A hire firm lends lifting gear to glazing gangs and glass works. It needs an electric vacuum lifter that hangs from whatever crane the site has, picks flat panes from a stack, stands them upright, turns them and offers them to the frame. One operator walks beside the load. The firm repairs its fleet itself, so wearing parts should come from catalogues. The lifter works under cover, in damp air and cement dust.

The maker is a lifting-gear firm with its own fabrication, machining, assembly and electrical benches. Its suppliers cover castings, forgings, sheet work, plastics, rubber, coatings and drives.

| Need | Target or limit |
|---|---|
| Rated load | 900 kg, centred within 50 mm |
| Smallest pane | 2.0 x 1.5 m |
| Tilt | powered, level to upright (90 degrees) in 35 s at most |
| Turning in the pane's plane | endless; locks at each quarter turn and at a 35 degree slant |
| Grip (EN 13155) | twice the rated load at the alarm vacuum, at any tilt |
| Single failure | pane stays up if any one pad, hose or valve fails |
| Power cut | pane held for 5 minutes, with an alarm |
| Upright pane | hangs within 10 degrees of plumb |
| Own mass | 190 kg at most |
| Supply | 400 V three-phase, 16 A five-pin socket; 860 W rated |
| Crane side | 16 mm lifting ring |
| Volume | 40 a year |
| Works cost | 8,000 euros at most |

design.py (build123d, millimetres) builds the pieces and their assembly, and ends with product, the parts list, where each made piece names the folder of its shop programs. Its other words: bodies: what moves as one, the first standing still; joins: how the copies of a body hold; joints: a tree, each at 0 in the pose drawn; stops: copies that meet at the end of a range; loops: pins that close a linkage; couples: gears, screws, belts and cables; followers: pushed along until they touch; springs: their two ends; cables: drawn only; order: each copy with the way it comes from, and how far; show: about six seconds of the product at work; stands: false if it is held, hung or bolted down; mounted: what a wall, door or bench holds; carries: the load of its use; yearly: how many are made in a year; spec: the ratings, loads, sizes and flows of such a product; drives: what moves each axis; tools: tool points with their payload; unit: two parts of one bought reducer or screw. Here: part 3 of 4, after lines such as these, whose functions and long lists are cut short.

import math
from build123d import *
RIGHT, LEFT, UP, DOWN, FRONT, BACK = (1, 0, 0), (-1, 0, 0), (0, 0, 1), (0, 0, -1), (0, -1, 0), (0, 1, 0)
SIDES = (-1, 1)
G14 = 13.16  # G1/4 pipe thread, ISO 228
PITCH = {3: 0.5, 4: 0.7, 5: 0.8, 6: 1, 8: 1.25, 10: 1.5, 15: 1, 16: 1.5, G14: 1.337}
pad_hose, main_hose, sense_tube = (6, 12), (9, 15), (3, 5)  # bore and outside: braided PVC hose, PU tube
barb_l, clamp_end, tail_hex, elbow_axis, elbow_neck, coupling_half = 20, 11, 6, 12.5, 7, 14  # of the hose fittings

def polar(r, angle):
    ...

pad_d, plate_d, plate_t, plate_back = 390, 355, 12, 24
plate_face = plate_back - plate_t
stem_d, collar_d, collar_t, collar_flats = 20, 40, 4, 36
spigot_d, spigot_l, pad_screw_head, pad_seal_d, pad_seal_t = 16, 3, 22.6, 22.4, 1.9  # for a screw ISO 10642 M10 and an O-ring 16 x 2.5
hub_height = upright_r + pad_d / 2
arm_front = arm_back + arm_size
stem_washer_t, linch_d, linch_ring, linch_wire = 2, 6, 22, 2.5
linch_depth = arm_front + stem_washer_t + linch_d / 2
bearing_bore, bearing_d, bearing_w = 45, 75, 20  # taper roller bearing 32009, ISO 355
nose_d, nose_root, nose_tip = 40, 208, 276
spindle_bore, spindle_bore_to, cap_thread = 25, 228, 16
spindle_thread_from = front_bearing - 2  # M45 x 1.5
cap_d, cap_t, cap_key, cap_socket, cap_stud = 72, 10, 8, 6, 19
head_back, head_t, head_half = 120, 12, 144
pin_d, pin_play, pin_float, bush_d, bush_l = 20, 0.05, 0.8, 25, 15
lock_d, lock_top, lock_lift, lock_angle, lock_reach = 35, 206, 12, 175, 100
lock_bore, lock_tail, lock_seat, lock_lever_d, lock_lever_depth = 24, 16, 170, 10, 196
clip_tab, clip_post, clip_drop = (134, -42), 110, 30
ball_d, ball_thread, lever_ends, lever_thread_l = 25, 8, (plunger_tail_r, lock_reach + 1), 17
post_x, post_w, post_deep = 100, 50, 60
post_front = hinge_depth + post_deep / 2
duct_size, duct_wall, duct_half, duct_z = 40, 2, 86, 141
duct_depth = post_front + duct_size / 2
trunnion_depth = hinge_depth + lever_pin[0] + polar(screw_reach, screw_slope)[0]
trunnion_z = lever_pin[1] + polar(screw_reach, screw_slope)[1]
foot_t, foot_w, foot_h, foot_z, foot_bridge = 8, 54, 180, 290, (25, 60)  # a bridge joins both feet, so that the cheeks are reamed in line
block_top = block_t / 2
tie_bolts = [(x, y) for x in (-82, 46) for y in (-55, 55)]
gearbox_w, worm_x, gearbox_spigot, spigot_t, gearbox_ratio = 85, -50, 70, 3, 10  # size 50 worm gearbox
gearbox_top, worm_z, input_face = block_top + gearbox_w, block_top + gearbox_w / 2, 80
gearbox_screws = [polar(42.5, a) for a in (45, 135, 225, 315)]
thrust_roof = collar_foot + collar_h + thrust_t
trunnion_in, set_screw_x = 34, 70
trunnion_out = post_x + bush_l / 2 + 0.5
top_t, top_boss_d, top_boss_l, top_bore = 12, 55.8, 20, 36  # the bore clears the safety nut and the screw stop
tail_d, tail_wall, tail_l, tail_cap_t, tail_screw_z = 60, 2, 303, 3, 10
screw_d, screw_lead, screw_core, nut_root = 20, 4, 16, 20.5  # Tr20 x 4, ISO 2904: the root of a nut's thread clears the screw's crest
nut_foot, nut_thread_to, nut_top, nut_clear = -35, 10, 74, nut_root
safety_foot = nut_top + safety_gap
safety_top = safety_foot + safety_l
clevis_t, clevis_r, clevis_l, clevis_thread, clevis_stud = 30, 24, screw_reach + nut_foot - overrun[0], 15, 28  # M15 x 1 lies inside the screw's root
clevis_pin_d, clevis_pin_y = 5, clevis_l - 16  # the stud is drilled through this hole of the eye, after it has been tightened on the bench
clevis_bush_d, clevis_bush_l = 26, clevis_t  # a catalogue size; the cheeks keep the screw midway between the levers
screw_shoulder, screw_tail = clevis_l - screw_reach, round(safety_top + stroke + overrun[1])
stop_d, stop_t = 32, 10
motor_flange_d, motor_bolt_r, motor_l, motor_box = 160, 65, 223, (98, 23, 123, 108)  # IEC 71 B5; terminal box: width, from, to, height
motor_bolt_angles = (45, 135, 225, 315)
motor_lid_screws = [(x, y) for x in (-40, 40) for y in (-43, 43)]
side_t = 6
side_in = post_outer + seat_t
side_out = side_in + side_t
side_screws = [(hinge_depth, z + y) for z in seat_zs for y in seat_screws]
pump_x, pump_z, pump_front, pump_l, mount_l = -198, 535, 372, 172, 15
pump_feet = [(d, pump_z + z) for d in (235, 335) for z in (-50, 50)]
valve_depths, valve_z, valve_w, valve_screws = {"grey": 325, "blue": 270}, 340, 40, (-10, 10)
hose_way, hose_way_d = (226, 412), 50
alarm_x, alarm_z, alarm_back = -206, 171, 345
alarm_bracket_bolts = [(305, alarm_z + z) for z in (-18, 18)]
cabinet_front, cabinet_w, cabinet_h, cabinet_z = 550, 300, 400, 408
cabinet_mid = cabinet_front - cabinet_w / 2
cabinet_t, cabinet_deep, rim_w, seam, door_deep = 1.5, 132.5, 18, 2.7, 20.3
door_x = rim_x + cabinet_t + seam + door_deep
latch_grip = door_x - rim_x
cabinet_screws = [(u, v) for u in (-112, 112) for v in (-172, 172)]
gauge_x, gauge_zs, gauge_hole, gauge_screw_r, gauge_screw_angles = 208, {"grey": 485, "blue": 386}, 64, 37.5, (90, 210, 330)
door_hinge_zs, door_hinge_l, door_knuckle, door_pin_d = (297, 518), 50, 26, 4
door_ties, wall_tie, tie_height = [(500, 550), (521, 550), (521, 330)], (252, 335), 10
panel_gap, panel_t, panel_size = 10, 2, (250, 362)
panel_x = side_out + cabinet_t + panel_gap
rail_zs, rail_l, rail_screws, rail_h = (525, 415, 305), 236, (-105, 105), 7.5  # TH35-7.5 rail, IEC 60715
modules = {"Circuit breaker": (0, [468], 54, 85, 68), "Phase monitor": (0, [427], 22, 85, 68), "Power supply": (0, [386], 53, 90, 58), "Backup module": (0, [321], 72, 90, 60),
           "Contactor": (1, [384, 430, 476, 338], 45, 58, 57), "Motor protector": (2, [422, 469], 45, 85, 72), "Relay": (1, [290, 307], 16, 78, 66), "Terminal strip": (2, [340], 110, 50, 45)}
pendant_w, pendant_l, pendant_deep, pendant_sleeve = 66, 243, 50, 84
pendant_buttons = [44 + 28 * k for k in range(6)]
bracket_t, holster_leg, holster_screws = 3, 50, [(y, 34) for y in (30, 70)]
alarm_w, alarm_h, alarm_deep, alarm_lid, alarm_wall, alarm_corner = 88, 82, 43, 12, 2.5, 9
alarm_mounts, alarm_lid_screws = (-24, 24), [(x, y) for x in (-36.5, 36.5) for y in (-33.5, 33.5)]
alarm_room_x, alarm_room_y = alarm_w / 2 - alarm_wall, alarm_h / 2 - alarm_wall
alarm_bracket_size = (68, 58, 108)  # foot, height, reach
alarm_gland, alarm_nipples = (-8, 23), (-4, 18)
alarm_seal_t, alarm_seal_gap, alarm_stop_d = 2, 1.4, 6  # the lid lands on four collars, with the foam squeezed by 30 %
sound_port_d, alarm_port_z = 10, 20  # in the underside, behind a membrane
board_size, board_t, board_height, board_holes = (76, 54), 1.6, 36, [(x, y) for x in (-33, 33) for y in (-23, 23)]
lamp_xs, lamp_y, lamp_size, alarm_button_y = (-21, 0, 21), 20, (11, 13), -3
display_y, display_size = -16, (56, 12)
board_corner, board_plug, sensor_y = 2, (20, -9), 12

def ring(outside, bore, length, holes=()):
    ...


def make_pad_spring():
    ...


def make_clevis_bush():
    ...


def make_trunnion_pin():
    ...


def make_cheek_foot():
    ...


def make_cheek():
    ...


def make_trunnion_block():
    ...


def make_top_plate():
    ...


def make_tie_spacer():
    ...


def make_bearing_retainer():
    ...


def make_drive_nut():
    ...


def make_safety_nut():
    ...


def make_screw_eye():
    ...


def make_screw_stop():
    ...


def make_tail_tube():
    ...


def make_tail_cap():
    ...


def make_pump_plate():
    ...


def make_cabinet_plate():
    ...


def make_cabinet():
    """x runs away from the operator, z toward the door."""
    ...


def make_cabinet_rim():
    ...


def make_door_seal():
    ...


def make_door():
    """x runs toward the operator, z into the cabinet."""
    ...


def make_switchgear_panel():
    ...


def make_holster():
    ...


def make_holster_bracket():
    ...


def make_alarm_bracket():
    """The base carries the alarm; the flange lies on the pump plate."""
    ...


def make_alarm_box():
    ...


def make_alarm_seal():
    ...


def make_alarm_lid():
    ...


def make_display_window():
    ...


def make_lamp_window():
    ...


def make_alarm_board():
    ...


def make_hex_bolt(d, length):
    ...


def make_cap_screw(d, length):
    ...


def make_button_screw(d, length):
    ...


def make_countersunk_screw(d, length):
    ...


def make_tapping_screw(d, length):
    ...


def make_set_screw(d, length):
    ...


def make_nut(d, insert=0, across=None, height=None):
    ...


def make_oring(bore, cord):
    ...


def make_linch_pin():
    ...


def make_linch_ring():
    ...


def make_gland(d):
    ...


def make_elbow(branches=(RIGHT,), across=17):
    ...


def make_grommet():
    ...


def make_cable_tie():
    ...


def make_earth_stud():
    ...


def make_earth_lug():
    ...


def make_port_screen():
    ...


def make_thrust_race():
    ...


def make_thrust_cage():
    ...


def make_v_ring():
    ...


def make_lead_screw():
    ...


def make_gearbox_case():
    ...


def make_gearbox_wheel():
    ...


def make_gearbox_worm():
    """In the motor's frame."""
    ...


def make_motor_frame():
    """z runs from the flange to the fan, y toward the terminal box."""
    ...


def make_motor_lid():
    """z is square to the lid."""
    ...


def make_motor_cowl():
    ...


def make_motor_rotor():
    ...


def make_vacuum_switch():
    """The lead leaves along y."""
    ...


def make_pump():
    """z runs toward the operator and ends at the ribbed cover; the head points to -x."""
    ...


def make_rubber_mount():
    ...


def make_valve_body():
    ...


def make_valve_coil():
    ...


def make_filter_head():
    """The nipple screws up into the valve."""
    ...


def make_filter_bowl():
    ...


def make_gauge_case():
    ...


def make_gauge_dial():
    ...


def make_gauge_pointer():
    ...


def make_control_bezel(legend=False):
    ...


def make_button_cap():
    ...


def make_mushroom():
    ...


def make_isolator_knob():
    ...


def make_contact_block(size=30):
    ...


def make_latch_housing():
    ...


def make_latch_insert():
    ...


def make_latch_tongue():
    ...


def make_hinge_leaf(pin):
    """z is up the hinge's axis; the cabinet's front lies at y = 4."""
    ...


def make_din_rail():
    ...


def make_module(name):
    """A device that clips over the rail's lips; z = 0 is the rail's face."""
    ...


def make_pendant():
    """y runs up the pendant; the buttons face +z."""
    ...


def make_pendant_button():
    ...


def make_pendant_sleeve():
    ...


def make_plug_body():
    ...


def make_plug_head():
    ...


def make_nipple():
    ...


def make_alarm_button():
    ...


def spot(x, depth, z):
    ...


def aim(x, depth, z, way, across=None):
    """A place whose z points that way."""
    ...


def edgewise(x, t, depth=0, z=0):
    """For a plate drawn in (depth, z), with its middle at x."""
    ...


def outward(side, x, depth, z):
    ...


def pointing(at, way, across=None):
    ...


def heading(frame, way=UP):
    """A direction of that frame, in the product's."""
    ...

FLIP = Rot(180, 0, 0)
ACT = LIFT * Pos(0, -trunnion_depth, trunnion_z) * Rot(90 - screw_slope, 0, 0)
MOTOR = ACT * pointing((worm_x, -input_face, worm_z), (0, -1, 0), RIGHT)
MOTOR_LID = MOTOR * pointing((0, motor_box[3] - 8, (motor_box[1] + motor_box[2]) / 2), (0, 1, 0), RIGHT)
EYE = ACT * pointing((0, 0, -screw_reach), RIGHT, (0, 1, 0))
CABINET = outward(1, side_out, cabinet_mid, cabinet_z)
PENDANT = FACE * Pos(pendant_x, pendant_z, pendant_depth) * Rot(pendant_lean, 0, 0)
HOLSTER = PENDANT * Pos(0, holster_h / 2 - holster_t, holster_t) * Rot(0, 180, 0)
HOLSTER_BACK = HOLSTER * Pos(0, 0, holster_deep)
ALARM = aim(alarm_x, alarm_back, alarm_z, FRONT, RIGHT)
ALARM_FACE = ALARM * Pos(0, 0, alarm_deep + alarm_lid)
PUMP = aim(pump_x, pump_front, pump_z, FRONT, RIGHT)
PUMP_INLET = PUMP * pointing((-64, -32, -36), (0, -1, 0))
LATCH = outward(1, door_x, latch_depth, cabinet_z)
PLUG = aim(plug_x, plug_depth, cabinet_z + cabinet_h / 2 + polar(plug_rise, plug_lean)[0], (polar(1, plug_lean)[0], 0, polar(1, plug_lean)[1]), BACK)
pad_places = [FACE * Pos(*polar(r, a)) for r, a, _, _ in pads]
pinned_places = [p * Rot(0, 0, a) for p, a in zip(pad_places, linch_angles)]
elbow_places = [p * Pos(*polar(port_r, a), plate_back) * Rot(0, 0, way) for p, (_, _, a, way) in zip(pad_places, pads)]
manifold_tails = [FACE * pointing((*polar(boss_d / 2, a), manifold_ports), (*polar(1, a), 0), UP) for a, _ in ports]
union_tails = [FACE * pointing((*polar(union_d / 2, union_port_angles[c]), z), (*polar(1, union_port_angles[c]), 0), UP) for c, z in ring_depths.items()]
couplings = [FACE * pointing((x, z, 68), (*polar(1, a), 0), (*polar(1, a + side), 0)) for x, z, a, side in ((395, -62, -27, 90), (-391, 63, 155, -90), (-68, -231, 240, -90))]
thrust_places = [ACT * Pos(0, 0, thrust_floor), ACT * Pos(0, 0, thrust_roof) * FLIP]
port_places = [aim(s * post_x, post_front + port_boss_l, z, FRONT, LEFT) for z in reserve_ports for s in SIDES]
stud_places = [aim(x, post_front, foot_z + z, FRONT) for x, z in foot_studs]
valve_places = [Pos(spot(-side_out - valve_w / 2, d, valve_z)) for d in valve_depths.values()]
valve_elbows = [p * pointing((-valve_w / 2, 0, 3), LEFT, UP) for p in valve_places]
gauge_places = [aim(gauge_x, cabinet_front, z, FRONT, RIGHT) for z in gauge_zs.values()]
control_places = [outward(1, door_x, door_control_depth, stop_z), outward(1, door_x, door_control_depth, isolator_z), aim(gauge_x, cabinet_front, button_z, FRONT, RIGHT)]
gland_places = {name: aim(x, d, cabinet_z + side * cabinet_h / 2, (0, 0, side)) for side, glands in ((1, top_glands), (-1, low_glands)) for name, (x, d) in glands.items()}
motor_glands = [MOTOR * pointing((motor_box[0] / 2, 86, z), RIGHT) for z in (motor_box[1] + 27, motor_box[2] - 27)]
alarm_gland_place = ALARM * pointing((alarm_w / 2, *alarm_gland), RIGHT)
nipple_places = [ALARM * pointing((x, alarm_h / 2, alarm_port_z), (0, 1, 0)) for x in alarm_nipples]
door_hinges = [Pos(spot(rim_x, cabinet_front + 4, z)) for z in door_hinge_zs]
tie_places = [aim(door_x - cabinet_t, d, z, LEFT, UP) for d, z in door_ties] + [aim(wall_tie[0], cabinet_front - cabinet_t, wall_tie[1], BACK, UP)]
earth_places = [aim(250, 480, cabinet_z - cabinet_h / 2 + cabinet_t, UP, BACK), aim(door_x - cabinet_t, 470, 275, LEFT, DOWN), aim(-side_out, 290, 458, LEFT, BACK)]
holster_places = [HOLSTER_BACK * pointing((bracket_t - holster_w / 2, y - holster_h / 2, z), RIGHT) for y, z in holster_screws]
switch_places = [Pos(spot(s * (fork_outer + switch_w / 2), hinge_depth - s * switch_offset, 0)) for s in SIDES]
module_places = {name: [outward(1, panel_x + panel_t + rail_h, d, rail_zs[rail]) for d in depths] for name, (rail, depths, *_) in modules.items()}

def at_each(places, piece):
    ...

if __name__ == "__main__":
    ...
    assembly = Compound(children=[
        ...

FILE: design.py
        *at_each([p * Pos(0, 0, plate_back - pad_seal_t / 2) for p in pad_places], make_oring(spigot_d, 2.5)),  # Stem seal
        *at_each([p * Pos(0, 0, plate_face + 0.1) * FLIP for p in pad_places], make_countersunk_screw(10, 25)),  # Pad screw
        *at_each([p * Pos(0, 0, plate_back + collar_t) for p in pad_places], make_pad_spring()),  # Pad spring
        *at_each([p * Pos(0, 0, arm_front) for p in pad_places[:4]], ring(32, stem_d + 0.2, stem_washer_t)),  # Stem shim
        *at_each([p * Pos(0, 0, linch_depth) for p in pinned_places], make_linch_pin()),  # Linch pin
        *at_each([p * Pos(0, 0, linch_depth) for p in pinned_places], make_linch_ring()),  # Linch ring
        *at_each([p * Pos(0, 0, arm_front) for p in pad_places[4:]], ring(30, 10.5, 2.5)),  # Stem washer
        *at_each([p * Pos(0, 0, arm_front + 2.5) for p in pad_places[4:]], make_hex_bolt(10, 20)),  # Stem bolt
        *at_each([p * Pos(0, 0, -plate_t - 0.6) for p in elbow_places], make_port_screen()),  # Port screen
        *at_each(elbow_places + port_places[2:4] + valve_elbows, make_elbow()),  # Elbow
        # Tilt actuator
        aim(0, post_front, foot_z, FRONT, RIGHT) * make_cheek_foot(),  # Cheek foot-1
        *at_each([edgewise(s * post_x, bush_l, trunnion_depth, trunnion_z) for s in SIDES], make_cheek()),  # Cheek
        *at_each([p * Pos(0, 0, foot_t) for p in stud_places], ring(16, 8.4, 1.6)),  # Cheek washer
        *at_each([p * Pos(0, 0, foot_t + 1.6) for p in stud_places], make_nut(8, 2.4)),  # Cheek nut
        ACT * make_trunnion_block(),  # Trunnion block-1
        *at_each([ACT * pointing((s * trunnion_out, 0, 0), (-s, 0, 0)) for s in SIDES], make_trunnion_pin()),  # Trunnion pin
        *at_each([ACT * Pos(s * set_screw_x, 0, -8.5 - 16) * FLIP for s in SIDES], make_set_screw(6, 16)),  # Trunnion screw
        *at_each(thrust_places, make_thrust_race()),  # Thrust race
        *at_each(thrust_places, make_thrust_cage()),  # Thrust cage
        ACT * Pos(0, 0, thrust_roof) * make_bearing_retainer(),  # Bearing retainer-1
        ACT * make_drive_nut(),  # Drive nut-1
        ACT * make_safety_nut(),  # Safety nut-1
        ACT * Pos(0, 0, -block_top - 7) * make_v_ring(),  # Nut seal-1
        ACT * make_gearbox_case(),  # Gearbox case-1
        ACT * make_gearbox_wheel(),  # Worm wheel-1
        MOTOR * make_gearbox_worm(),  # Worm-1
        *at_each([ACT * Pos(x, y, -block_top) * FLIP for x, y in gearbox_screws], make_cap_screw(8, 60)),  # Gearbox screw
        *at_each([ACT * Pos(x, y, block_top) for x, y in tie_bolts], make_tie_spacer()),  # Tie spacer
        ACT * Pos(0, 0, gearbox_top) * make_top_plate(),  # Top plate-1
        *at_each([ACT * Pos(x, y, gearbox_top + top_t) for x, y in tie_bolts], make_hex_bolt(8, 120)),  # Tie bolt
        ACT * Pos(0, 0, gearbox_top + top_t) * make_tail_tube(),  # Tail tube-1
        ACT * Pos(0, 0, gearbox_top + top_t + tail_l) * make_tail_cap(),  # Tail cap-1
        ACT * pointing((0, -tail_d / 2, gearbox_top + top_t + tail_screw_z), (0, -1, 0)) * make_button_screw(5, 10),  # Tube screw-1
        ACT * make_lead_screw(),  # Lead screw-1
        ACT * Pos(0, 0, screw_tail) * make_screw_stop(),  # Screw stop-1
        ACT * Pos(0, 0, screw_tail + stop_t) * make_hex_bolt(10, 25),  # Stop bolt-1
        EYE * Pos(0, 0, -clevis_t / 2) * make_screw_eye(),  # Screw eye-1
        EYE * Pos(0, 0, -clevis_bush_l / 2) * make_clevis_bush(),  # Clevis bush-1
        EYE * pointing((-16, clevis_pin_y, 0), RIGHT) * ring(clevis_pin_d, 3, 32),  # Spring pin-1
        MOTOR * make_motor_frame(),  # Motor stator-1
        MOTOR * make_motor_rotor(),  # Motor rotor-1
        MOTOR * make_motor_cowl(),  # Motor cowl-1
        MOTOR_LID * make_motor_lid(),  # Motor lid-1
        *at_each([MOTOR_LID * Pos(x, y, 7) for x, y in motor_lid_screws], make_button_screw(4, 16)),  # Terminal box screw
        *at_each([MOTOR * Pos(*polar(motor_bolt_r, a), 9) for a in motor_bolt_angles], make_hex_bolt(8, 18)),  # Motor bolt
        *at_each(motor_glands + list(gland_places.values()), make_gland(16)),  # Gland
        # Vacuum side
        edgewise(-side_in - side_t / 2, side_t) * make_pump_plate(),  # Pump plate-1
        *at_each([outward(s, side_out, d, z) for s in SIDES for d, z in side_screws], ring(16, 8.4, 1.6)),  # Side washer
        *at_each([outward(s, side_out + 1.6, d, z) for s in SIDES for d, z in side_screws], make_hex_bolt(8, 16)),  # Side bolt
        outward(-1, side_in, *hose_way) * make_grommet(),  # Grommet-1
        PUMP * make_pump(),  # Pump-1
        *at_each([outward(-1, side_out, d, z) for d, z in pump_feet], make_rubber_mount()),  # Pump mount
        *at_each([outward(-1, side_in, d, z) * FLIP for d, z in pump_feet + alarm_bracket_bolts], make_nut(6, 1.8)),  # Plate nut
        port_places[0] * make_elbow((RIGHT, LEFT), 19),  # Check tee-1
        port_places[1] * make_elbow(across=19),  # Check elbow-1
        *at_each(port_places[4:], make_vacuum_switch()),  # Vacuum switch
        *at_each(valve_places, make_valve_body()),  # Valve body
        *at_each(valve_places, make_valve_coil()),  # Valve coil
        *at_each([outward(-1, side_in, d + u, valve_z) * FLIP for d in valve_depths.values() for u in valve_screws], make_cap_screw(5, 12)),  # Valve screw
        *at_each([p * Pos(0, 0, -15) for p in valve_places], make_filter_head()),  # Filter head
        *at_each([p * Pos(0, 0, -15) for p in valve_places], make_filter_bowl()),  # Filter bowl
        aim(-side_out - alarm_bracket_size[2] / 2, alarm_back, alarm_z, BACK, LEFT) * make_alarm_bracket(),  # Alarm bracket-1
        *at_each([outward(-1, side_out + bracket_t, d, z) for d, z in alarm_bracket_bolts], make_hex_bolt(6, 20)),  # Bracket bolt
        ALARM * make_alarm_box(),  # Alarm box-1
        ALARM * Pos(0, 0, alarm_deep) * make_alarm_lid(),  # Alarm lid-1
        ALARM * Pos(0, 0, alarm_deep - alarm_seal_gap) * make_alarm_seal(),  # Alarm seal-1
        ALARM * pointing((0, -alarm_room_y, alarm_port_z), (0, 1, 0)) * ring(sound_port_d + 6, 0, 0.3),  # Sound membrane-1
        ALARM * Pos(0, 0, board_height) * make_alarm_board(),  # Alarm board-1
        *at_each([ALARM * Pos(x, y, board_height + board_t) for x, y in board_holes], make_tapping_screw(2.9, 9.5)),  # Board screw
        *at_each([ALARM * Pos(x, y) * FLIP for x, y in alarm_lid_screws], make_tapping_screw(3.5, 50)),  # Lid screw
        *at_each([ALARM * Pos(x, 0, -bracket_t) * FLIP for x in alarm_mounts], make_tapping_screw(4.2, 13)),  # Alarm screw
        ALARM_FACE * Pos(0, display_y, -3) * make_display_window(),  # Display window-1
        *at_each([ALARM_FACE * Pos(x, lamp_y, -3) for x in lamp_xs], make_lamp_window()),  # Lamp window
        ALARM_FACE * Pos(0, alarm_button_y) * make_alarm_button(),  # Alarm button-1
        ALARM_FACE * Pos(0, alarm_button_y, -3) * FLIP * make_nut(10, across=13, height=2.5),  # Button nut-1
        alarm_gland_place * make_gland(12),  # Alarm gland-1
        alarm_gland_place * Pos(0, 0, -alarm_wall) * FLIP * make_nut(12, across=17, height=4),  # Alarm gland nut-1
        *at_each(nipple_places, make_nipple()),  # Bulkhead nipple
        *at_each([p * Pos(0, 0, -alarm_wall) * FLIP for p in nipple_places], make_nut(8, height=4)),  # Nipple nut
        # Electrical side
        edgewise(side_in + side_t / 2, side_t) * make_cabinet_plate(),  # Cabinet plate-1
        CABINET * make_cabinet(),  # Cabinet-1
        *at_each([CABINET * Pos(0, 0, cabinet_deep + z) for z in (0, cabinet_t + seam)], make_cabinet_rim()),  # Cabinet rim
        CABINET * Pos(0, 0, cabinet_deep + cabinet_t) * make_door_seal(),  # Door seal-1
        aim(door_x, cabinet_mid, cabinet_z, LEFT, FRONT) * make_door(),  # Door-1
        *at_each(door_hinges, make_hinge_leaf(True)),  # Pin leaf
        *at_each(door_hinges, make_hinge_leaf(False)),  # Socket leaf
        *at_each([p * Pos(0, 0, -door_hinge_l / 2) for p in door_hinges], ring(door_pin_d, 0, door_hinge_l)),  # Door pin
        LATCH * make_latch_housing(),  # Latch housing-1
        LATCH * make_latch_insert(),  # Latch insert-1
        LATCH * Pos(0, 0, -cabinet_t) * FLIP * make_nut(22, across=27, height=5),  # Latch nut-1
        LATCH * Pos(0, 0, -latch_grip - 3) * make_latch_tongue(),  # Latch tongue-1
        LATCH * Pos(0, 0, -latch_grip - 3) * FLIP * make_button_screw(5, 10),  # Latch screw-1
        *at_each([CABINET * Pos(u, v, cabinet_t) for u, v in cabinet_screws], ring(12, 5.3, panel_gap)),  # Panel spacer
        CABINET * Pos(0, 0, cabinet_t + panel_gap) * make_switchgear_panel(),  # Switchgear panel-1
        *at_each([CABINET * Pos(u, v, cabinet_t + panel_gap + panel_t) for u, v in cabinet_screws], ring(10, 5.3, 1)),  # Panel washer
        *at_each([CABINET * Pos(u, v, cabinet_t + panel_gap + panel_t + 1) for u, v in cabinet_screws], make_cap_screw(5, 20)),  # Cabinet screw
        *at_each([outward(1, panel_x + panel_t, cabinet_mid, z) for z in rail_zs], make_din_rail()),  # Rail
        *at_each([outward(1, panel_x + panel_t + 1, cabinet_mid + u, z) for z in rail_zs for u in rail_screws], make_button_screw(4, 10)),  # Rail screw
        *at_each([outward(1, panel_x, cabinet_mid + u, z) * FLIP for z in rail_zs for u in rail_screws], make_nut(4, 1.8)),  # Rail nut
        *at_each(module_places["Circuit breaker"], make_module("Circuit breaker")),  # Circuit breaker
        *at_each(module_places["Phase monitor"], make_module("Phase monitor")),  # Phase monitor
        *at_each(module_places["Power supply"], make_module("Power supply")),  # Power supply
        *at_each(module_places["Backup module"], make_module("Backup module")),  # Backup module
        *at_each(module_places["Contactor"], make_module("Contactor")),  # Contactor
        *at_each(module_places["Motor protector"], make_module("Motor protector")),  # Motor protector
        *at_each(module_places["Relay"], make_module("Relay")),  # Relay
        *at_each(module_places["Terminal strip"], make_module("Terminal strip")),  # Terminal strip
        *at_each([p * Pos(0, 0, -cabinet_t) * FLIP for p in gland_places.values()], make_nut(16, across=20, height=4)),  # Gland nut
        *at_each(gauge_places, make_gauge_case()),  # Gauge
        *at_each(gauge_places, make_gauge_dial()),  # Gauge dial
        *at_each(gauge_places, make_gauge_pointer()),  # Gauge pointer
        *at_each([p * Pos(*polar(gauge_screw_r, a), 1.5) for p in gauge_places for a in gauge_screw_angles], make_tapping_screw(2.9, 6.5)),  # Gauge screw
        control_places[0] * make_control_bezel(),  # Stop bezel-1
        control_places[0] * make_mushroom(),  # Stop button-1
        control_places[1] * make_control_bezel(),  # Isolator bezel-1
        control_places[1] * make_isolator_knob(),  # Isolator knob-1
        control_places[2] * make_control_bezel(legend=True),  # Reset bezel-1
        control_places[2] * make_button_cap(),  # Reset button-1
        *at_each([p * Pos(0, 0, -cabinet_t) for p in control_places[::2]], make_contact_block()),  # Contact block
        control_places[1] * Pos(0, 0, -cabinet_t) * make_contact_block(44),  # Isolator-1
        *at_each(tie_places, make_cable_tie()),  # Cable tie
        *at_each(earth_places, make_earth_stud()),  # Earth stud
        *at_each([p * Pos(0, 0, 1) for p in earth_places], ring(11, 6.4, 1)),  # Lock washer
        *at_each([p * Pos(0, 0, 2) for p in earth_places], make_earth_lug()),  # Earth lug
        *at_each([p * Pos(0, 0, 3) for p in earth_places], make_nut(6)),  # Earth nut
        PLUG * make_plug_body(),  # Plug body-1
        PLUG * make_plug_head(),  # Plug head-1
        HOLSTER * make_holster(),  # Holster-1
        HOLSTER_BACK * make_holster_bracket(),  # Holster bracket-1
        *at_each(holster_places, ring(9, 5.4, 1.8)),  # Holster washer
        *at_each([p * Pos(0, 0, 1.8) for p in holster_places], make_hex_bolt(5, 10)),  # Holster bolt
        PENDANT * make_pendant(),  # Pendant-1
        *at_each([PENDANT * Pos(0, y) for y in pendant_buttons], make_pendant_button()),  # Pendant button
        PENDANT * make_pendant_sleeve(),  # Pendant sleeve-1
    ])


# ---- Hoses and cables
def end_of(place, reach, way=UP, inward=False):
    """A point that far along a fitting, and the way the cable runs there."""
    return (place * Pos(Vector(way) * reach)).position, Vector(heading(place, way)) * (-1 if inward else 1)


def cable(d, finish, *stretches):
    """Each stretch is a body and its points: (x, depth, z), or an end."""
    knots = [(body, *(p if len(p) == 2 else (spot(*p), None))) for body, *points in stretches for p in points]
    through = []
    for k, (body, point, way) in enumerate(knots):
        if way is None:
            way = sum(((b[1] - a[1]).normalized() for a, b in zip(knots[max(k - 1, 0):k + 1], knots[max(k - 1, 0) + 1:k + 2])), Vector())
        through.append([body, [round(v, 2) for v in point], [round(v, 3) for v in Vector(way).normalized()]])
    return {"d": d, "finish": finish, "through": through}


def clamped_hose(size, colour, *stretches):
    """It runs straight over the tail at each end."""
    run = cable(size[1], HOSE[colour], *stretches)
    for end, inward in ((0, 1), (-1, -1)):
        body, point, way = run["through"][end]
        run["through"].insert(inward, [body, [round(p + inward * (barb_l - clamp_end) * w, 2) for p, w in zip(point, way)], way])
    return run


def via(gland, inward=False, shift=(0, 0), length=25):
    """The two ends of a gland."""
    ends = [end_of(gland * Pos(*shift), reach, inward=inward) for reach in (-12, length + 2)]
    return ends[::-1] if inward else ends


def in_duct(forward, up, way=LEFT):
    """A lane through the duct, from its middle."""
    return [(spot(-way[0] * s * (duct_half + 5), duct_depth + forward, duct_z + up), Vector(way)) for s in (1, -1)]


def in_tie(k, way):
    return (tie_places[k] * Pos(0, 0, tie_height)).position, Vector(way)


def on_earth(k, inward=False):
    return end_of(earth_places[k] * Pos(0, 0, 4), 20, RIGHT, inward)

def terminal(name, copy=0, side=1, along=0, inward=False):
    """The upper or lower terminals of a device on a rail."""
    return end_of(module_places[name][copy] * Pos(along, 0, modules[name][4] - 30), modules[name][3] / 2, (0, side, 0), inward)


def link(start, end, bulge=0):
    """A wire in the cabinet from one device's terminals to another's."""
    middle = (start[0] + end[0]) / 2 + (start[1] - end[1]) * 9 + Vector(bulge, 0, 0)
    return cable(4, "black PVC", ("mast", start, (middle.X, -middle.Y, middle.Z - hub_height), end))


def coiled(points, pitch=9.5, radius=12.5):
    """A helix round a smooth line, four points a turn."""
    line, knots, across = Edge.make_spline([spot(*p) for p in points]), [], Vector(RIGHT)
    steps = round(line.length / pitch) * 4
    for k in range(steps + 1):
        centre, ahead = line @ (k / steps), line % (k / steps)
        across = (across - ahead * across.dot(ahead)).normalized()
        out = across.rotate(Axis((0, 0, 0), ahead), 90 * k)
        knots.append((centre + out * radius, ahead.cross(out) * radius + ahead * pitch / (2 * math.pi)))
    return knots


EARTH = "#7ab82e plastic"
HOSE = {"blue": "#1f62b5 plastic", "grey": "#aab2b5 plastic"}
pad_routes = [  # from the manifold; the outer three are two lengths each that meet in a coupling
    ([(130, 36, -44), (230, 46, -40), (320, 60, -38)], [(465, 68, -106), (536, 60, -144), (598, 46, -134)]),
    ([(-130, 36, 44), (-230, 46, 40), (-320, 60, 40)], [(-471, 68, 104), (-527, 64, 130), (-584, 54, 141), (-625, 42, 134)]),
    ([(40, 34, 120), (46, 42, 190), (76, 44, 262), (86, 42, 350)], []),
    ([(-38, 34, -110), (-40, 46, -160)], [(-112, 66, -305), (-132, 54, -362), (-129, 42, -400)]),
    ([(115, 34, 60), (150, 42, 130), (168, 42, 195)], []),
    ([(-60, 34, 115), (-125, 42, 165), (-178, 42, 202)], []),
    ([(-130, 34, -41), (-200, 42, -38), (-252, 42, -46)], []),
    ([(58, 34, -115), (105, 44, -172), (135, 46, -228), (168, 42, -254)], [])]
coupling_of = {0: couplings[0], 1: couplings[1], 3: couplings[2]}
pad_colours = ["grey", "blue", "grey", "blue", "blue", "grey", "blue", "grey"]  # a pad's circuit is that of its port, whatever the colour of its hose
on_tail = lambda place: end_of(place, tail_hex + clamp_end)
barb_of = lambda place, inward=False, way=RIGHT: end_of(place * Pos(0, 0, elbow_axis), elbow_neck + clamp_end, way, inward)
pad_hoses = []
for k, (inner, outer) in enumerate(pad_routes):
    if outer:
        inner = [*inner, *(end_of(coupling_of[k], s * (coupling_half + clamp_end + 2)) for s in SIDES), *outer]
    pad_hoses.append(clamped_hose(pad_hose, pad_colours[k], ("star", on_tail(manifold_tails[k]), *inner), (f"pad {k + 1}", barb_of(elbow_places[k], True))))
filter_inlets = [end_of(p * Pos(-36, 0, -15), 62 + clamp_end, DOWN, True) for p in valve_places]
filter_taps = [[end_of(p * Pos(-36, y, -15), -37) for y in (-9, 9)] for p in valve_places]
in_alarm = lambda *points: [(alarm_x + x, alarm_back + z, alarm_z + y) for x, y, z in points]
clip_centre = (spot(clip_tab[0], head_back + head_t + clip_post + 8, clip_tab[1] - clip_drop), Vector(RIGHT))
mast_hoses = [
    clamped_hose(main_hose, "grey", ("head", on_tail(union_tails[1]), (-104, 258, -73)), ("mast", (-175, 280, -50), (-210, 305, 20), (-204, 322, 122), filter_inlets[0])),
    clamped_hose(main_hose, "blue", ("head", on_tail(union_tails[0]), clip_centre), ("mast", (195, 262, -55), (238, 275, 0), (247, 280, 65), (225, 268, 135), (165, 232, 150), *in_duct(-7.5, -7.5), (-155, 228, 150), (-192, 262, 200), filter_inlets[1])),
    clamped_hose(pad_hose, "grey", ("mast", on_tail(PUMP_INLET), (-245, 335, 440), (-200, 300, 436), (-205, 225, 370), (-190, 218, 240), (-165, 224, 190), barb_of(port_places[0], True))),
    clamped_hose(pad_hose, "grey", ("mast", barb_of(port_places[0], way=LEFT), barb_of(port_places[1], True))),
    clamped_hose(pad_hose, "grey", ("mast", barb_of(port_places[2]), (-150, 227, 403), (-185, 262, 420), (-194, 310, 408), barb_of(valve_elbows[0], True))),
    clamped_hose(pad_hose, "blue", ("mast", barb_of(port_places[3]), (0, 226, 410), (-100, 226, 422), (-145, 222, 422), (-195, 232, 425), (-205, 258, 400), barb_of(valve_elbows[1], True))),
    *(cable(sense_tube[1], HOSE["grey"], ("mast", filter_taps[k][0], *route, end_of(nipple_places[k], 6, inward=True))) for k, route in enumerate(
        ([(-211, 342, 335), (-212, 346, 378), (-228, 350, 372), (-224, 360, 310), (-211, 365, 255)], [(-222, 295, 322), (-222, 345, 330), (-198, 368, 290)]))),
    *(cable(sense_tube[1], HOSE["grey"], ("mast", end_of(p, 9, DOWN), *in_alarm(*loop), end_of(ALARM * Pos(x, sensor_y), board_height - 4)))  # slack enough to lift the board out and turn it over
      for p, x, loop in zip(nipple_places, alarm_nipples, ([(-10, 8, 23), (-28, -8, 22), (-18, -27, 14), (-3, -12, 7), (-4, 7, 12)], [(21, 8, 19), (27, -14, 14), (13, -29, 8), (4, -12, 13), (14, 7, 13)]))),
    *(cable(sense_tube[1], HOSE[c], ("mast", filter_taps[k][1], (-212, d - 22, 314), (-222, d - 45, 280), (-205, 225, 175 + 8 * k), (-140, 213 + 7 * k, 152 + 8 * k), *in_duct(7 * k - 4.5, 7, RIGHT), (150, 250, 135), (200, 360, 140),
                         *via(gland_places["gauges"], True, (2.6 - 5.2 * k, 0)), (243, 440, 270), (243, 470, gauge_zs[c] - 25), end_of(gauge_places[k], -34))) for k, (c, d) in enumerate(valve_depths.items()))]
cord_line = [(140, 322, 640), (118, 330, 622), (112, 355, 560), (110, 400, 470), (112, 480, 385), (116, 549, 345), (142, 572, 310), (160, 574, 220), (158, 595, 60), (150, 626, -35),
             (159, 658, 59), (171, 663, 195), (176, 662, 361), (164, 682, 395)]
cord_bend = [(171, 264, 520), (170, 264, 552), (170, 271, 568), (170, 287, 575), (170, 298, 575), (170, 313, 581)]  # over the backup module
# Loops that pay out as the door opens
mains_loop = [(213, 371, 572), (240, 364, 546), (260, 373, 508), (260, 408, 492), (250, 433, 503), (238, 445, 542), (250, 461, 575), (272, 485, 578)]
breaker_loop = [(264, 524, 578), (225, 538, 580), (188, 531, 585), (176, 506, 594), (190, 478, 591)]
stop_loop = [(274, 511, 288), (254, 528, 288)]
earth_loop = [(257, 430, 215), (263, 379, 217), (267, 360, 240), (271, 381, 260)]
motor_loop = [(158, 401, 137), (122, 410, 128), (86, 425, 162), (75, 453, 233)]  # pays out as the actuator swings

# Supply rails
#   400 V 3-phase, 2.7 A: 16 A plug > isolator > 6 A circuit breaker > contactors > motor protectors > terminal strip.
#   Earth: from the cord, unswitched, to the terminal strip; from there to cabinet, door, and both motors in their cables; from the pump to its plate and the mast.
#   24 V DC, 2.5 A: power supply > fuses > pendant, contactors, relays and valves.
#   24 V DC, 0.1 A: backup module (1.2 Ah) > the isolator's auxiliary pole > alarm board, its only load. A power cut sounds the alarm; switching off spares the battery.
#   5 V, 0.1 A: made on the alarm board from 24 V.
# Tilt motor 0.55 kW 1.6 A (7 A starting) and its brake rectifier: line Contactor-4, interlocked Contactor-1 and -2, Motor protector-1, cable through the gland "motor".
# Stop button and phase monitor: in series with the coil of Contactor-4, which holds itself once the blue button has reset it. It cuts the 400 V ahead of the reversing pair,
#   and by an auxiliary contact the pendant's tilt and release buttons; the pump runs on. Limit switches: in series with the coils of Contactor-1 and -2.
# Pump 0.25 kW 0.8 A: Contactor-3, Motor protector-2, cable through the gland "pump". A vacuum switch on each reserve, the two in parallel, feeds that coil: on below 70 kPa, off at 80.
# Valves 24 V 0.35 A each: two pendant buttons held together latch Relay-1 and -2, which vent the pads; the suction button drops them. Without power they keep suction.
# Alarm board: a vacuum sensor on the pad side of each circuit; RELEASED from Relay-1 and -2 in series keeps it silent between lifts; MAINS from the backup module, which also reports a weak battery.
# Pendant: 10 cores at 24 V in the coiled cord.
# Wires that run side by side are drawn as one cable, and the two-hole inserts of the glands "valves", "switches", "gauges" and "reserves" as one bore
wires = [
    cable(10, "black rubber", ("mast", end_of(PLUG, 1, inward=True), (132, 448, 624), (140, 400, 655), (180, 378, 672), *via(gland_places["mains"], True), *mains_loop), ("door", in_tie(0, DOWN), end_of(control_places[1] * Pos(0, 0, -20), 27, (0, 1, 0), True))),
    cable(8, "black rubber", ("door", end_of(control_places[1] * Pos(-16, 0, -20), 27, (0, 1, 0)), in_tie(1, UP)), ("mast", *breaker_loop, terminal("Circuit breaker", inward=True))),
    cable(7, "black rubber", ("mast", terminal("Terminal strip", side=1, along=48), (172, 276, 380), *cord_bend, *via(gland_places["pendant"]), (160, 320, 652), *coiled(cord_line), (146, 702, 417), (120, 724, 442),
                              end_of(PENDANT * Pos(0, 0, -pendant_deep / 2), pendant_l + pendant_sleeve, (0, 1, 0), True))),
    cable(9, "black rubber", ("mast", terminal("Terminal strip", side=-1, along=-48), *via(gland_places["motor"]), *motor_loop), ("actuator", *via(motor_glands[0], True))),
    cable(6, "black rubber", ("actuator", *via(motor_glands[1]), (42, 485, 205), (35, 440, 200), end_of(MOTOR * Pos(0, 0, 148), 58, RIGHT, True))),
    cable(8, "black rubber", ("mast", terminal("Terminal strip", side=-1, along=-20), *via(gland_places["pump"]), (165, 320, 140), (130, 245, 126), *in_duct(5.5, -10.5), (-150, 215, 128), (-178, 200, 200), (-160, 200, 330), (-175, 215, 440), (-225, 262, 445), end_of(PUMP * Pos(-44, 0, -100), 66, (0, -1, 0), True))),
    *(cable(5, "black rubber", ("mast", terminal("Terminal strip", side=-1, along=25 + 8 * k), *via(gland_places["valves"], shift=(2.6 - 5.2 * k, 0)), (160, 275, 152), (125, 232, 138), *in_duct(7 * k + 4.5, -2), (-150, 232, 170), (-152 - 6 * k, 236, 250), *([(-158, 240, 320)] if k else [(-147, 242, 298), (-146, 272, 305), (-152, 297, 325)]), end_of(p * Pos(0, 25, 0), 28, UP)))
      for k, (p, d) in enumerate(zip(valve_places, valve_depths.values()))),
    cable(6, "black rubber", ("mast", terminal("Terminal strip", side=-1), *via(gland_places["alarm"]), (195, 320, 135), (135, 255, 118), *in_duct(12.5, -11), (-120, 260, 115), (-122, 330, 125), (-124, 360, 150), *via(alarm_gland_place, True, length=21),
                              *in_alarm((5, -2, 22), (-16, -8, 26), (-12, -24, 22), (12, -22, 16)), end_of(ALARM * Pos(*board_plug), board_height - 9))),
    cable(5, "black rubber", ("mast", end_of(switch_places[1], 96), (156, 175, 130), (200, 270, 150), *via(gland_places["switches"], True, (2.6, 0)), terminal("Terminal strip", side=-1, along=41, inward=True))),
    cable(5, "black rubber", ("mast", end_of(switch_places[0], 96), (-146, 196, 122), (-128, 208, 143), *in_duct(-11.5, 5, RIGHT), (150, 220, 165), (200, 275, 158), *via(gland_places["switches"], True, (-2.6, 0)), terminal("Terminal strip", side=-1, along=49, inward=True))),
    *(cable(5, "black rubber", ("mast", end_of(p * Pos(0, 0, 50), 22, (0, 1, 0)), *across, (124, 262 + 7 * k, 370), (126, 266 + 7 * k, 240), (128, 300, 192 - 7 * k), (150, 380, 172 - 7 * k), (170, 432, 158 - 7 * k),
                                *via(gland_places["reserves"], True, (2.6 - 5.2 * k, 0)), (182, 410, 240 - 6 * k), terminal("Terminal strip", side=-1, along=-13 + 6 * k, inward=True)))
      for k, (p, across) in enumerate(zip(port_places[4:], ([(-70, 258, 408), (85, 252, 402)], [])))),
    cable(4, "black PVC", ("door", end_of(control_places[0] * Pos(0, 0, -20), 20, (0, -1, 0)), in_tie(2, DOWN)), ("mast", *stop_loop, in_tie(3, UP), (250, 518, 360), (236, 475, 360), (214, 445, 364), (208, 375, 362), terminal("Contactor", 3, -1, -16, True))),
    cable(4, "black PVC", ("mast", end_of(control_places[2] * Pos(0, 0, -28), 20, (0, 1, 0)), (212, 505, 358), (203, 370, 358), terminal("Contactor", 3, -1, -8, True))),
    link(terminal("Circuit breaker", side=-1, along=15), terminal("Phase monitor", side=-1, inward=True)),
    link(terminal("Phase monitor"), terminal("Power supply", inward=True)),
    link(terminal("Power supply", side=-1), terminal("Backup module", side=-1, along=-20, inward=True)),
    link(terminal("Power supply", side=-1, along=20), terminal("Relay", 1, inward=True)),
    cable(4, "black PVC", ("mast", terminal("Circuit breaker", along=12), (205, 425, 590), (198, 345, 590), terminal("Backup module", inward=True))),  # the pair from the isolator's auxiliary pole, which passes the breaker by
    cable(4, "black PVC", ("mast", terminal("Backup module", side=-1, along=25), (215, 292, 466), (238, 305, 440), (236, 318, 375), (200, 325, 352), terminal("Terminal strip", along=20, inward=True))),
    link(terminal("Circuit breaker", side=-1, along=-16), terminal("Contactor", 2, inward=True)),
    cable(4, "black PVC", ("mast", terminal("Circuit breaker", side=-1), (203, 440, 464), (198, 365, 464), terminal("Contactor", 3, inward=True))),
    cable(4, "black PVC", ("mast", terminal("Contactor", 3, -1), (212, 345, 370), (230, 360, 415), (212, 378, 460), terminal("Contactor", 0, inward=True))),
    link(terminal("Contactor", 0, along=-10), terminal("Contactor", 1, inward=True)),
    *(link(terminal("Contactor", k, -1, 10), terminal("Motor protector", k // 2, along=10 - 10 * k, inward=True)) for k in range(3)),
    *(link(terminal("Motor protector", k, -1), terminal("Terminal strip", side=-1, along=-40 + 8 * k, inward=True)) for k in range(2)),
    *(link(terminal("Relay", k, -1), terminal("Terminal strip", along=38 - 10 * k, inward=True)) for k in range(2)),
    *(link(terminal("Contactor", k, -1, 18), terminal("Terminal strip", along=-20 - 10 * k, inward=True)) for k in range(2)),
    link(terminal("Phase monitor", side=-1, along=7), terminal("Contactor", 3, along=-15, inward=True)),
    link(terminal("Contactor", 3, -1, 15), terminal("Terminal strip", along=8, inward=True)),
    cable(4, "black PVC", ("mast", terminal("Contactor", 2, -1, 18), (196, 435, 368), (190, 395, 360), terminal("Terminal strip", along=-38, inward=True))),
    cable(4, EARTH, ("mast", terminal("Circuit breaker", along=20), (220, 440, 582), (240, 420, 550), (238, 390, 400), (205, 385, 358), terminal("Terminal strip", along=-45, inward=True))),  # the supply's earth core, which passes the breaker by
    cable(4, EARTH, ("mast", terminal("Terminal strip", side=-1, along=-54), (225, 405, 250), (245, 430, 220), on_earth(0, True))),
    cable(4, EARTH, ("mast", on_earth(0), *earth_loop), ("door", (280, 425, 242), (288, 457, 235), on_earth(1, True))),
    cable(4, EARTH, ("mast", on_earth(2), (-160, 252, 456), (-200, 258, 452), end_of(PUMP * Pos(-36, 0, -90), 66, (0, -1, 0), True)))]


# ---- The product
def each(name, *numbers):
    """Names of copies: 1 to n, or the numbers given."""
    return [f"{name}-{k}" for k in (range(1, numbers[0] + 1) if len(numbers) == 1 else numbers)]


def one(*names):
    return [f"{name}-1" for name in names]


def made(material, finish, *names):
    return {name: {"folder": name.lower().replace(" ", "_"), "material": material, "finish": finish} for name in names}


def bought(name, finish, material, grams, *threads, **more):
    return {"bought": name, "finish": finish, "material": material, "grams": grams, **({"threads": list(threads)} if threads else {}), **more}


def thread(male, d, start, end, pitch=None):
    start, end = [(0, 0, p) if isinstance(p, (int, float)) else p for p in (start, end)]
    return {"male": male, "d": d, "pitch": pitch or PITCH[d], "from": list(start), "to": list(end)}


def joined(kind, these, those):
    """Joins pair by pair; a single copy on one side meets all on the other."""
    these, those = [[c] if isinstance(c, str) else c for c in (these, those)]
    return [[these[k * len(these) // max(len(these), len(those))], those[k * len(those) // max(len(these), len(those))], kind] for k in range(max(len(these), len(those)))]


def put(copies, way=None, travel=60, **more):
    return {"put": [copies] if isinstance(copies, str) else copies, **({"from": list(way), "travel": travel} if way else {}), **more}


def in_pairs(name, travel=60, ways=(LEFT, RIGHT), count=2):
    """The left half of the copies from the left, the right half from the right."""
    return [put(each(name, count)[k * count // 2:(k + 1) * count // 2], way, travel) for k, way in enumerate(ways)]


def group(name, *steps):
    return {"group": name, "steps": [s for step in steps for s in (step if isinstance(step, list) else [step])]}


def against(way):
    return tuple(-v for v in way)


S235, S355, C45, DC01, ALU, BRONZE = "mild steel S235", "structural steel S355", "steel C45", "steel DC01", "aluminium 6061-T6", "phosphor bronze"
ZINC, GREY, BLUE, RED, BLACK, STEEL = "zinc steel", "#c9cccb paint", "#144a8c paint", "#c8262b plastic", "black plastic", "stainless steel"
MOTOR_NAME = "three-phase brake motor IEC 71 B5, 400 V 0.55 kW 1400 rpm"
GEARBOX = "worm gearbox size 50, i 10, IEC 71 B5, hollow shaft 25 H8 with keyway 8"
PENDANT_NAME, PLUG_NAME, GAUGE = "pendant station, 6 buttons, 24 V", "plug IEC 60309 16 A 5-pin 400 V", "vacuum gauge 63 mm, front flange, 0 to -1 bar"
VALVE, FILTER, SWITCH = "3/2 solenoid valve G1/4, 24 V 8 W, open without power", "vacuum filter G1/4 with clear bowl", "limit switch with roller plunger, 24 V 3 A"
male_g14, bezel_thread = thread(True, G14, 0, -8), thread(True, 22, 0, -14, 1.5)
pieces = {
    **made(S235, ZINC, "Post cap", "Port boss", "Cable duct", "Plate seat", "Handle socket", "Union stay", "Upright cam", "Level cam",
           "Lock housing", "Backing ring", "Tie spacer", "Tail tube", "Tail cap", "Screw stop", "Pump plate", "Cabinet plate", "Holster", "Holster bracket"),
    **made(S355, ZINC, "Post", "Crosspiece", "Lifting lug", "Inner fork", "Outer fork", "Head plate", "Hub", "Hinge lug", "Tilt lever", "Head rib", "Index disc", "Star boss",
           "Side arm", "Upright arm", "Diagonal arm", "Cheek foot", "Cheek", "Screw eye", "Handle ear", "Handle bracket", "Handlebar", "Alarm bracket"),
    **made(C45, ZINC, "Hinge pin", "Lever pin", "Trunnion pin", "Plunger", "Pinned stem", "Bolted stem", "Union cap", "Bearing retainer", "Lock cap"),
    **made("alloy steel 42CrMo4", "blackened steel", "Spindle"),
    **made("alloy steel 42CrMo4", ZINC, "Lock lever"),
    **made(BRONZE, "bronze", "Drive nut", "Safety nut"),
    **made("brass C360", "brass", "Core tube"),
    **made(ALU, "aluminium", "Pad plate", "Manifold", "Union body", "Trunnion block", "Top plate"),
    **made("rubber EPDM", "black rubber", "Gasket"),
    **made("stainless steel 304", STEEL, "Pad spring", "Lock spring"),
    **made(DC01, GREY, "Cabinet", "Cabinet rim", "Door"),
    **made("galvanised steel DX51D", ZINC, "Switchgear panel"),
    **made("foam", "black rubber", "Door seal", "Hub seal", "Alarm seal"),  # cut from self-adhesive sheet
    **made("ASA", "#dfe1de plastic", "Alarm box", "Alarm lid"),
    **made("acrylic", "#2a2226 plastic", "Display window", "Lamp window"),
    **made("FR4", "green plastic", "Alarm board"),
    **{name: {"bought": size} for name, size in {
        "Handle bolt": "ISO4017 M8x25", "Handle nut": "ISO7040 M8", "Switch screw": "ISO4762 M4x25", "Stay bolt": "ISO4762 M6x8", "Cam screw": "ISO4762 M5x16",
        "Clip screw": "ISO7380 M6x10", "Spindle screw": "ISO4762 M6x40", "Stem bolt": "ISO4017 M10x20", "Cheek nut": "ISO7040 M8", "Trunnion screw": "ISO4026 M6x16", "Pin screw": "ISO4026 M5x12",
        "Gearbox screw": "ISO4762 M8x60", "Tie bolt": "ISO4017 M8x120", "Tube screw": "ISO7380 M5x10", "Stop bolt": "ISO4017 M10x25", "Motor bolt": "ISO4017 M8x18",
        "Side bolt": "ISO4017 M8x16", "Side washer": "ISO7089 M8", "Plate nut": "ISO7040 M6", "Valve screw": "ISO4762 M5x12", "Bracket bolt": "ISO4017 M6x20", "Board screw": "TAPPING 2.9x9.5",
        "Lid screw": "TAPPING 3.5x50", "Alarm screw": "TAPPING 4.2x13", "Gauge screw": "TAPPING 2.9x6.5", "Latch screw": "ISO7380 M5x10", "Pad screw": "ISO10642 M10x25",
        "Cabinet screw": "ISO4762 M5x20", "Rail screw": "ISO7380 M4x10", "Rail nut": "ISO10511 M4", "Holster bolt": "ISO4017 M5x10", "Nipple nut": "ISO4035 M8",
        "Terminal box screw": "ISO7380 M4x16", "Earth nut": "ISO4032 M6", "Union seal": "ORING 39x2.5", "Stem seal": "ORING 16x2.5", "Manifold seal": "ORING 53.5x2.5",
        "Core seal": "ORING 9.5x1.5", "Cheek washer": "ISO7089 M8"}.items()},
    "Crane ring": bought("lifting ring 16 mm, grade 8, 2 t", ZINC, "steel", 280),
    "Shackle": bought("bow shackle 3.25 t", ZINC, "steel", 520),
    "Shackle bolt": bought("shackle bolt 19 mm, grade 6", "#b9252b paint", "steel", 250, thread(True, 19, -62, -84, 2.54)),
    "Shackle nut": bought("shackle nut 3/4-10 with split pin", "#b9252b paint", "steel", 50, thread(False, 19, 0, 16, 2.54)),  # the split pin is left out
    "Weld stud": bought("weld stud ISO 13918 M8x25", ZINC, "mild steel S235", 10, thread(True, 8, 9, 25)),
    "Post plug": bought("taper pipe plug DIN 906 R1/4, hexagon socket", ZINC, "steel", 8, thread(True, G14, 2, -8)),
    "Pivot bush": bought("oil-impregnated sintered bronze bush ISO 2795 20x25x15", "bronze", "sintered bronze", 18),
    "Clevis bush": bought("bronze bush ISO 4379 C 20x26x30", "bronze", BRONZE, 57),
    "Grease nipple": bought("grease nipple DIN 71412 A M6x1", ZINC, "steel", 3, thread(True, 6, 0, -5.5)),
    "Hub circlip": bought("retaining clip DIN 472 75x2.5", "blackened steel", "spring steel", 19, flexible=True),
    "Grip": bought("handle grip 22 x 112", "black rubber", "rubber", 45),
    "Circlip": bought("retaining clip DIN 471 20x1.2", "blackened steel", "spring steel", 1.3, flexible=True),
    "Limit switch": bought(SWITCH, BLACK, "PA6", 70),
    "Switch plunger": bought(SWITCH, STEEL, "steel", 12),
    "Socket plug": bought("tube insert for 50 x 50 x 4", BLACK, "HDPE", 9),
    "Ball knob": bought("ball knob 25 M8", BLACK, "bakelite", 11, thread(False, 8, -11, 3)),
    "Clip post": bought("hexagon standoff M6 x 110", ZINC, "steel", 70, thread(True, 6, 0, -9), thread(False, 6, clip_post, clip_post - 13)),
    "Hose clip": bought("P-clip DIN 3016 16 mm, lined", BLACK, "steel", 12),
    "Bearing cup": bought("taper roller bearing 32009 X, 45x75x20", STEEL, "bearing steel 100Cr6", 120),
    "Bearing cone": bought("taper roller bearing 32009 X, 45x75x20", STEEL, "bearing steel 100Cr6", 220),
    "Lip seal": bought("shaft seal DIN 3760 56x75x7", "black rubber", "rubber NBR", 18),
    "Spindle nut": bought("self-locking shaft nut GUK M45x1.5", ZINC, "steel", 140, thread(False, bearing_bore, 0, 12, 1.5)),
    "Hose tail": bought("hose tail G1/4 x 6 with clamp", "nickel", "brass", 25, male_g14),
    "Union tail": bought("hose tail G1/4 x 9 with clamp", "nickel", "brass", 30, male_g14),
    "Hose coupling": bought("quick coupling with two 6 mm tails and clamps", "brass", "brass", 35),
    "Elbow": bought("elbow hose tail G1/4 x 6 with clamp", "nickel", "brass", 45, male_g14),
    "Stem shim": bought("support washer DIN 988 20x32x2", ZINC, "steel", 8),
    "Linch pin": bought("linch pin DIN 11023 6x42", ZINC, "steel", 18),
    "Linch ring": bought("linch pin DIN 11023 6x42", ZINC, "spring steel", 5, flexible=True),
    "Stem washer": bought("washer ISO 7093 M10", ZINC, "steel", 12),
    "Port screen": bought("wire mesh filter disc 26 mm", STEEL, "stainless steel 304", 1),
    "Thrust race": bought("thrust ball bearing 51107, 35x52x12", STEEL, "bearing steel 100Cr6", 28),
    "Thrust cage": bought("thrust ball bearing 51107, 35x52x12", STEEL, "bearing steel 100Cr6", 52),
    "Nut seal": bought("V-ring seal VA-35", "black rubber", "rubber NBR", 3),
    "Gearbox case": bought(GEARBOX, "aluminium", "aluminium A380", 1900, *(thread(False, 8, (x, y, block_top), (x, y, block_top + 14)) for x, y in gearbox_screws),
                           *(thread(False, 8, (worm_x + x, -input_face, worm_z + z), (worm_x + x, 10 - input_face, worm_z + z)) for x, z in (polar(motor_bolt_r, a) for a in motor_bolt_angles))),
    "Worm wheel": bought(GEARBOX, "bronze", BRONZE, 1100),
    "Worm": bought(GEARBOX, STEEL, "steel", 500),
    "Lead screw": bought(f"rolled lead screw Tr{screw_d}x{screw_lead} x {screw_tail - screw_shoulder + clevis_stud}, ends machined", "blackened steel", C45, 900, thread(True, screw_d, screw_shoulder, screw_tail - 3, screw_lead),
                         thread(True, clevis_thread, screw_shoulder, screw_shoulder - clevis_stud), thread(False, 10, screw_tail, screw_tail - 22)),
    "Spring pin": bought("spring pin ISO 8752 5x32", "blackened steel", "spring steel", 3),
    "Motor stator": bought(MOTOR_NAME, BLUE, "aluminium A380", 6300, *(thread(False, 16, (motor_box[0] / 2, 86, z), (motor_box[0] / 2 - 4, 86, z)) for z in (motor_box[1] + 27, motor_box[2] - 27)),
                           *(thread(False, 4, *((x, motor_box[3] - deep, (motor_box[1] + motor_box[2]) / 2 - y) for deep in (8, 18))) for x, y in motor_lid_screws)),
    "Motor rotor": bought(MOTOR_NAME, BLACK, "steel", 2200),
    "Motor cowl": bought(MOTOR_NAME, BLUE, "steel", 300),
    "Motor lid": bought(MOTOR_NAME, BLUE, "aluminium A380", 150),
    "Gland": bought("cable gland M16x1.5", "#c4c4be plastic", "PA6", 7, thread(True, 16, 0, -8)),
    "Gland nut": bought("gland lock nut M16x1.5", "#c4c4be plastic", "PA6", 1, thread(False, 16, 0, 4)),
    "Alarm gland": bought("cable gland M12x1.5", BLACK, "PA6", 4, thread(True, 12, 0, -8, 1.5)),
    "Alarm gland nut": bought("gland lock nut M12x1.5", BLACK, "PA6", 1, thread(False, 12, 0, 4, 1.5)),
    "Duct bush": bought("edge grommet for 40 x 40 x 2 tube", "black rubber", "rubber EPDM", 3),
    "Cable tie": bought("cable tie on an adhesive base", "white plastic", "PA6", 2),
    "Earth stud": bought("flanged earthing weld stud M6x12", ZINC, "mild steel S235", 3.4, thread(True, 6, 2, 13)),
    "Lock washer": bought("toothed lock washer DIN 6798 A6.4", ZINC, "spring steel", 0.5),
    "Earth lug": bought("ring cable lug M6, 2.5 mm2", "tin", "copper", 2.5),
    "Grommet": bought("rubber grommet for a 50 mm hole", "black rubber", "rubber EPDM", 6),
    "Pump": bought("dry piston vacuum pump 3 m3/h, 400 V 0.25 kW", "#6d6a68 paint", "aluminium A380", 5400, thread(False, G14, (-64, -32, -36), (-64, -20, -36)),
                   *(thread(False, 6, (-pump_x - side_out - mount_l, z - pump_z, d - pump_front), (-pump_x - side_out - mount_l - 11, z - pump_z, d - pump_front)) for d, z in pump_feet)),
    "Pump mount": bought("vibration mount 20 x 15, two studs M6", "black rubber", "steel", 18, thread(True, 6, 0, -15), thread(True, 6, mount_l, mount_l + 9)),
    "Check tee": bought("check valve G1/4 with two 6 mm tails", "brass", "brass", 70, male_g14),
    "Check elbow": bought("check valve G1/4 with a 6 mm elbow tail", "brass", "brass", 55, male_g14),
    "Vacuum switch": bought("vacuum switch G1/4 with plug, 24 V 2 A, set 70 to 80 kPa", BLACK, "brass", 110, male_g14),
    "Valve body": bought(VALVE, "nickel", "brass", 280, thread(False, G14, (-valve_w / 2, 0, 3), (10 - valve_w / 2, 0, 3)), thread(False, G14, -15, -5),
                         *(thread(False, 5, (valve_w / 2, y, 0), (valve_w / 2 - 10, y, 0)) for y in valve_screws)),
    "Valve coil": bought(VALVE, BLACK, "PA6", 170),
    "Filter head": bought(FILTER, "#9a9da0 paint", "aluminium A380", 160, thread(True, G14, 0, 8)),
    "Filter bowl": bought(FILTER, "clear", "PC", 20),
    "Alarm button": bought("panel push button 10 mm, 24 V", RED, "PA6", 4, thread(True, 10, 0, -8, 0.75)),
    "Button nut": bought("panel nut M10x0.75", "nickel", "brass", 1.4, thread(False, 10, 0, 2.5, 0.75)),
    "Bulkhead nipple": bought("bulkhead nipple M8 for 5 x 3 tube", "brass", "brass", 9, thread(True, 8, 0, -8)),
    "Sound membrane": bought("self-adhesive acoustic vent 16 mm, watertight", "white plastic", "PET", 0.1),
    "Pin leaf": bought("weld-on butt hinge 50 mm, outer leaf", GREY, DC01, 13),
    "Socket leaf": bought("weld-on butt hinge 50 mm, inner leaf", GREY, DC01, 13),
    "Door pin": bought("grooved pin ISO 8741 4x50", ZINC, "steel", 5),
    "Latch housing": bought("quarter-turn latch 22 mm", BLACK, "zinc", 30, thread(True, 22, 0, -16, 1.5)),
    "Latch insert": bought("quarter-turn latch 22 mm", "chrome", "zinc", 22, thread(False, 5, -latch_grip - 2.5, 10 - latch_grip)),
    "Latch nut": bought("latch nut M22x1.5", ZINC, "steel", 9, thread(False, 22, 0, 5, 1.5)),
    "Latch tongue": bought("latch tongue 30 mm, 8 mm square", ZINC, "steel", 14),
    "Panel spacer": bought("spacer sleeve 12 x 5.3 x 10", ZINC, "steel", 7),
    "Panel washer": bought("toothed lock washer DIN 6798 A5.3", ZINC, "spring steel", 0.4),
    "Holster washer": bought("wedge lock washer DIN 25201 M5", ZINC, "steel", 0.5),
    "Rail": bought("mounting rail TH35-7.5 x 236", ZINC, "galvanised steel DX51D", 80),
    "Circuit breaker": bought("circuit breaker 3-pole 400 V 6 A, with fuses for 24 V", "white plastic", "PA6", 360),
    "Phase monitor": bought("phase sequence and failure relay 400 V", "#d9d9d4 plastic", "PA6", 120),
    "Power supply": bought("rail power supply 400 V to 24 V 60 W", "#4a4d50 plastic", "PC", 330),
    "Backup module": bought("24 V backup module with 1.2 Ah lead battery, battery test and deep-discharge cut-off", "#4a4d50 plastic", "PC", 1200),
    "Contactor": bought("contactor 3-pole 400 V 9 A, coil 24 V", "#3a3d40 plastic", "PA6", 230),
    "Motor protector": bought("motor protection switch 400 V, 0.6 to 2.5 A", "#d9d9d4 plastic", "PA6", 270),
    "Relay": bought("relay 24 V 8 A on a rail socket", "#d98a2b plastic", "PA6", 60),
    "Terminal strip": bought("terminal strip 21 x 2.5 mm2 with earth terminals", "#9a9da0 plastic", "PA6", 220),
    "Gauge": bought(GAUGE, STEEL, "stainless steel 304", 190),
    "Gauge dial": bought(GAUGE, "white paint", "aluminium 5052-H32", 15),
    "Gauge pointer": bought(GAUGE, "black paint", "aluminium 5052-H32", 0.3),
    "Stop bezel": bought("emergency stop head 22 mm, 38 mm mushroom", BLACK, "PA6", 20, bezel_thread),
    "Stop button": bought("emergency stop head 22 mm, 38 mm mushroom", RED, "PA6", 18),
    "Isolator bezel": bought("isolator handle 22 mm", BLACK, "PA6", 20, bezel_thread),
    "Isolator knob": bought("isolator handle 22 mm", "#8d2a22 plastic", "PA6", 9),
    "Reset bezel": bought("push button head 22 mm with legend plate", BLACK, "PA6", 20, bezel_thread),
    "Reset button": bought("push button head 22 mm with legend plate", "#4a8fc7 plastic", "PA6", 3),
    "Contact block": bought("contact block with fixing collar 22 mm, 24 V 6 A", BLACK, "PA6", 45, thread(False, 22, 0, -15, 1.5)),
    "Isolator": bought("load switch 3-pole 400 V 20 A with auxiliary pole and fixing collar 22 mm", BLACK, "PA6", 150, thread(False, 22, 0, -15, 1.5)),
    "Plug body": bought(PLUG_NAME, "#dfe1de plastic", "PA6", 70),
    "Plug head": bought(PLUG_NAME, RED, "PA6", 100),
    "Pendant": bought(PENDANT_NAME, "#d9a716 plastic", "PP", 620),
    "Pendant button": bought(PENDANT_NAME, BLACK, "PA6", 25),
    "Pendant sleeve": bought(PENDANT_NAME, BLACK, "PA6", 70)}
for name, threads in {"Union cap": [thread(True, cap_thread, -3.15, -cap_stud)],
                      "Spindle": [thread(False, cap_thread, nose_tip, nose_tip - 22), thread(True, bearing_bore, spindle_thread_from, nose_root, 1.5)],
                      "Lock cap": [thread(False, lock_lever_d, *((d / 2, 0, lock_lever_depth) for d in (lock_d, lock_tail)))],
                      "Lock lever": [thread(True, d, end, end - s * lever_thread_l) for s, d, end in zip(SIDES, (lock_lever_d, ball_thread), lever_ends)],
                      "Drive nut": [thread(False, screw_d, nut_foot, nut_thread_to, screw_lead)],
                      "Safety nut": [thread(False, screw_d, safety_foot, safety_top, screw_lead)]}.items():
    pieces[name]["threads"] = threads

arms = each("Side arm", 2) + each("Upright arm", 2) + each("Diagonal arm", 4)
stems = each("Pinned stem", 4) + each("Bolted stem", 4)
keepers = each("Stem shim", 4) + each("Stem washer", 4)
retainers = [[f"Linch pin-{k}", f"Linch ring-{k}"] for k in range(1, 5)] + [[c] for c in each("Stem bolt", 4)]
earthing = [[f"{name}-{k}" for name in ("Earth stud", "Lock washer", "Earth lug", "Earth nut")] for k in (1, 2, 3)]
devices = [c for name, places in module_places.items() for c in each(name, len(places))]
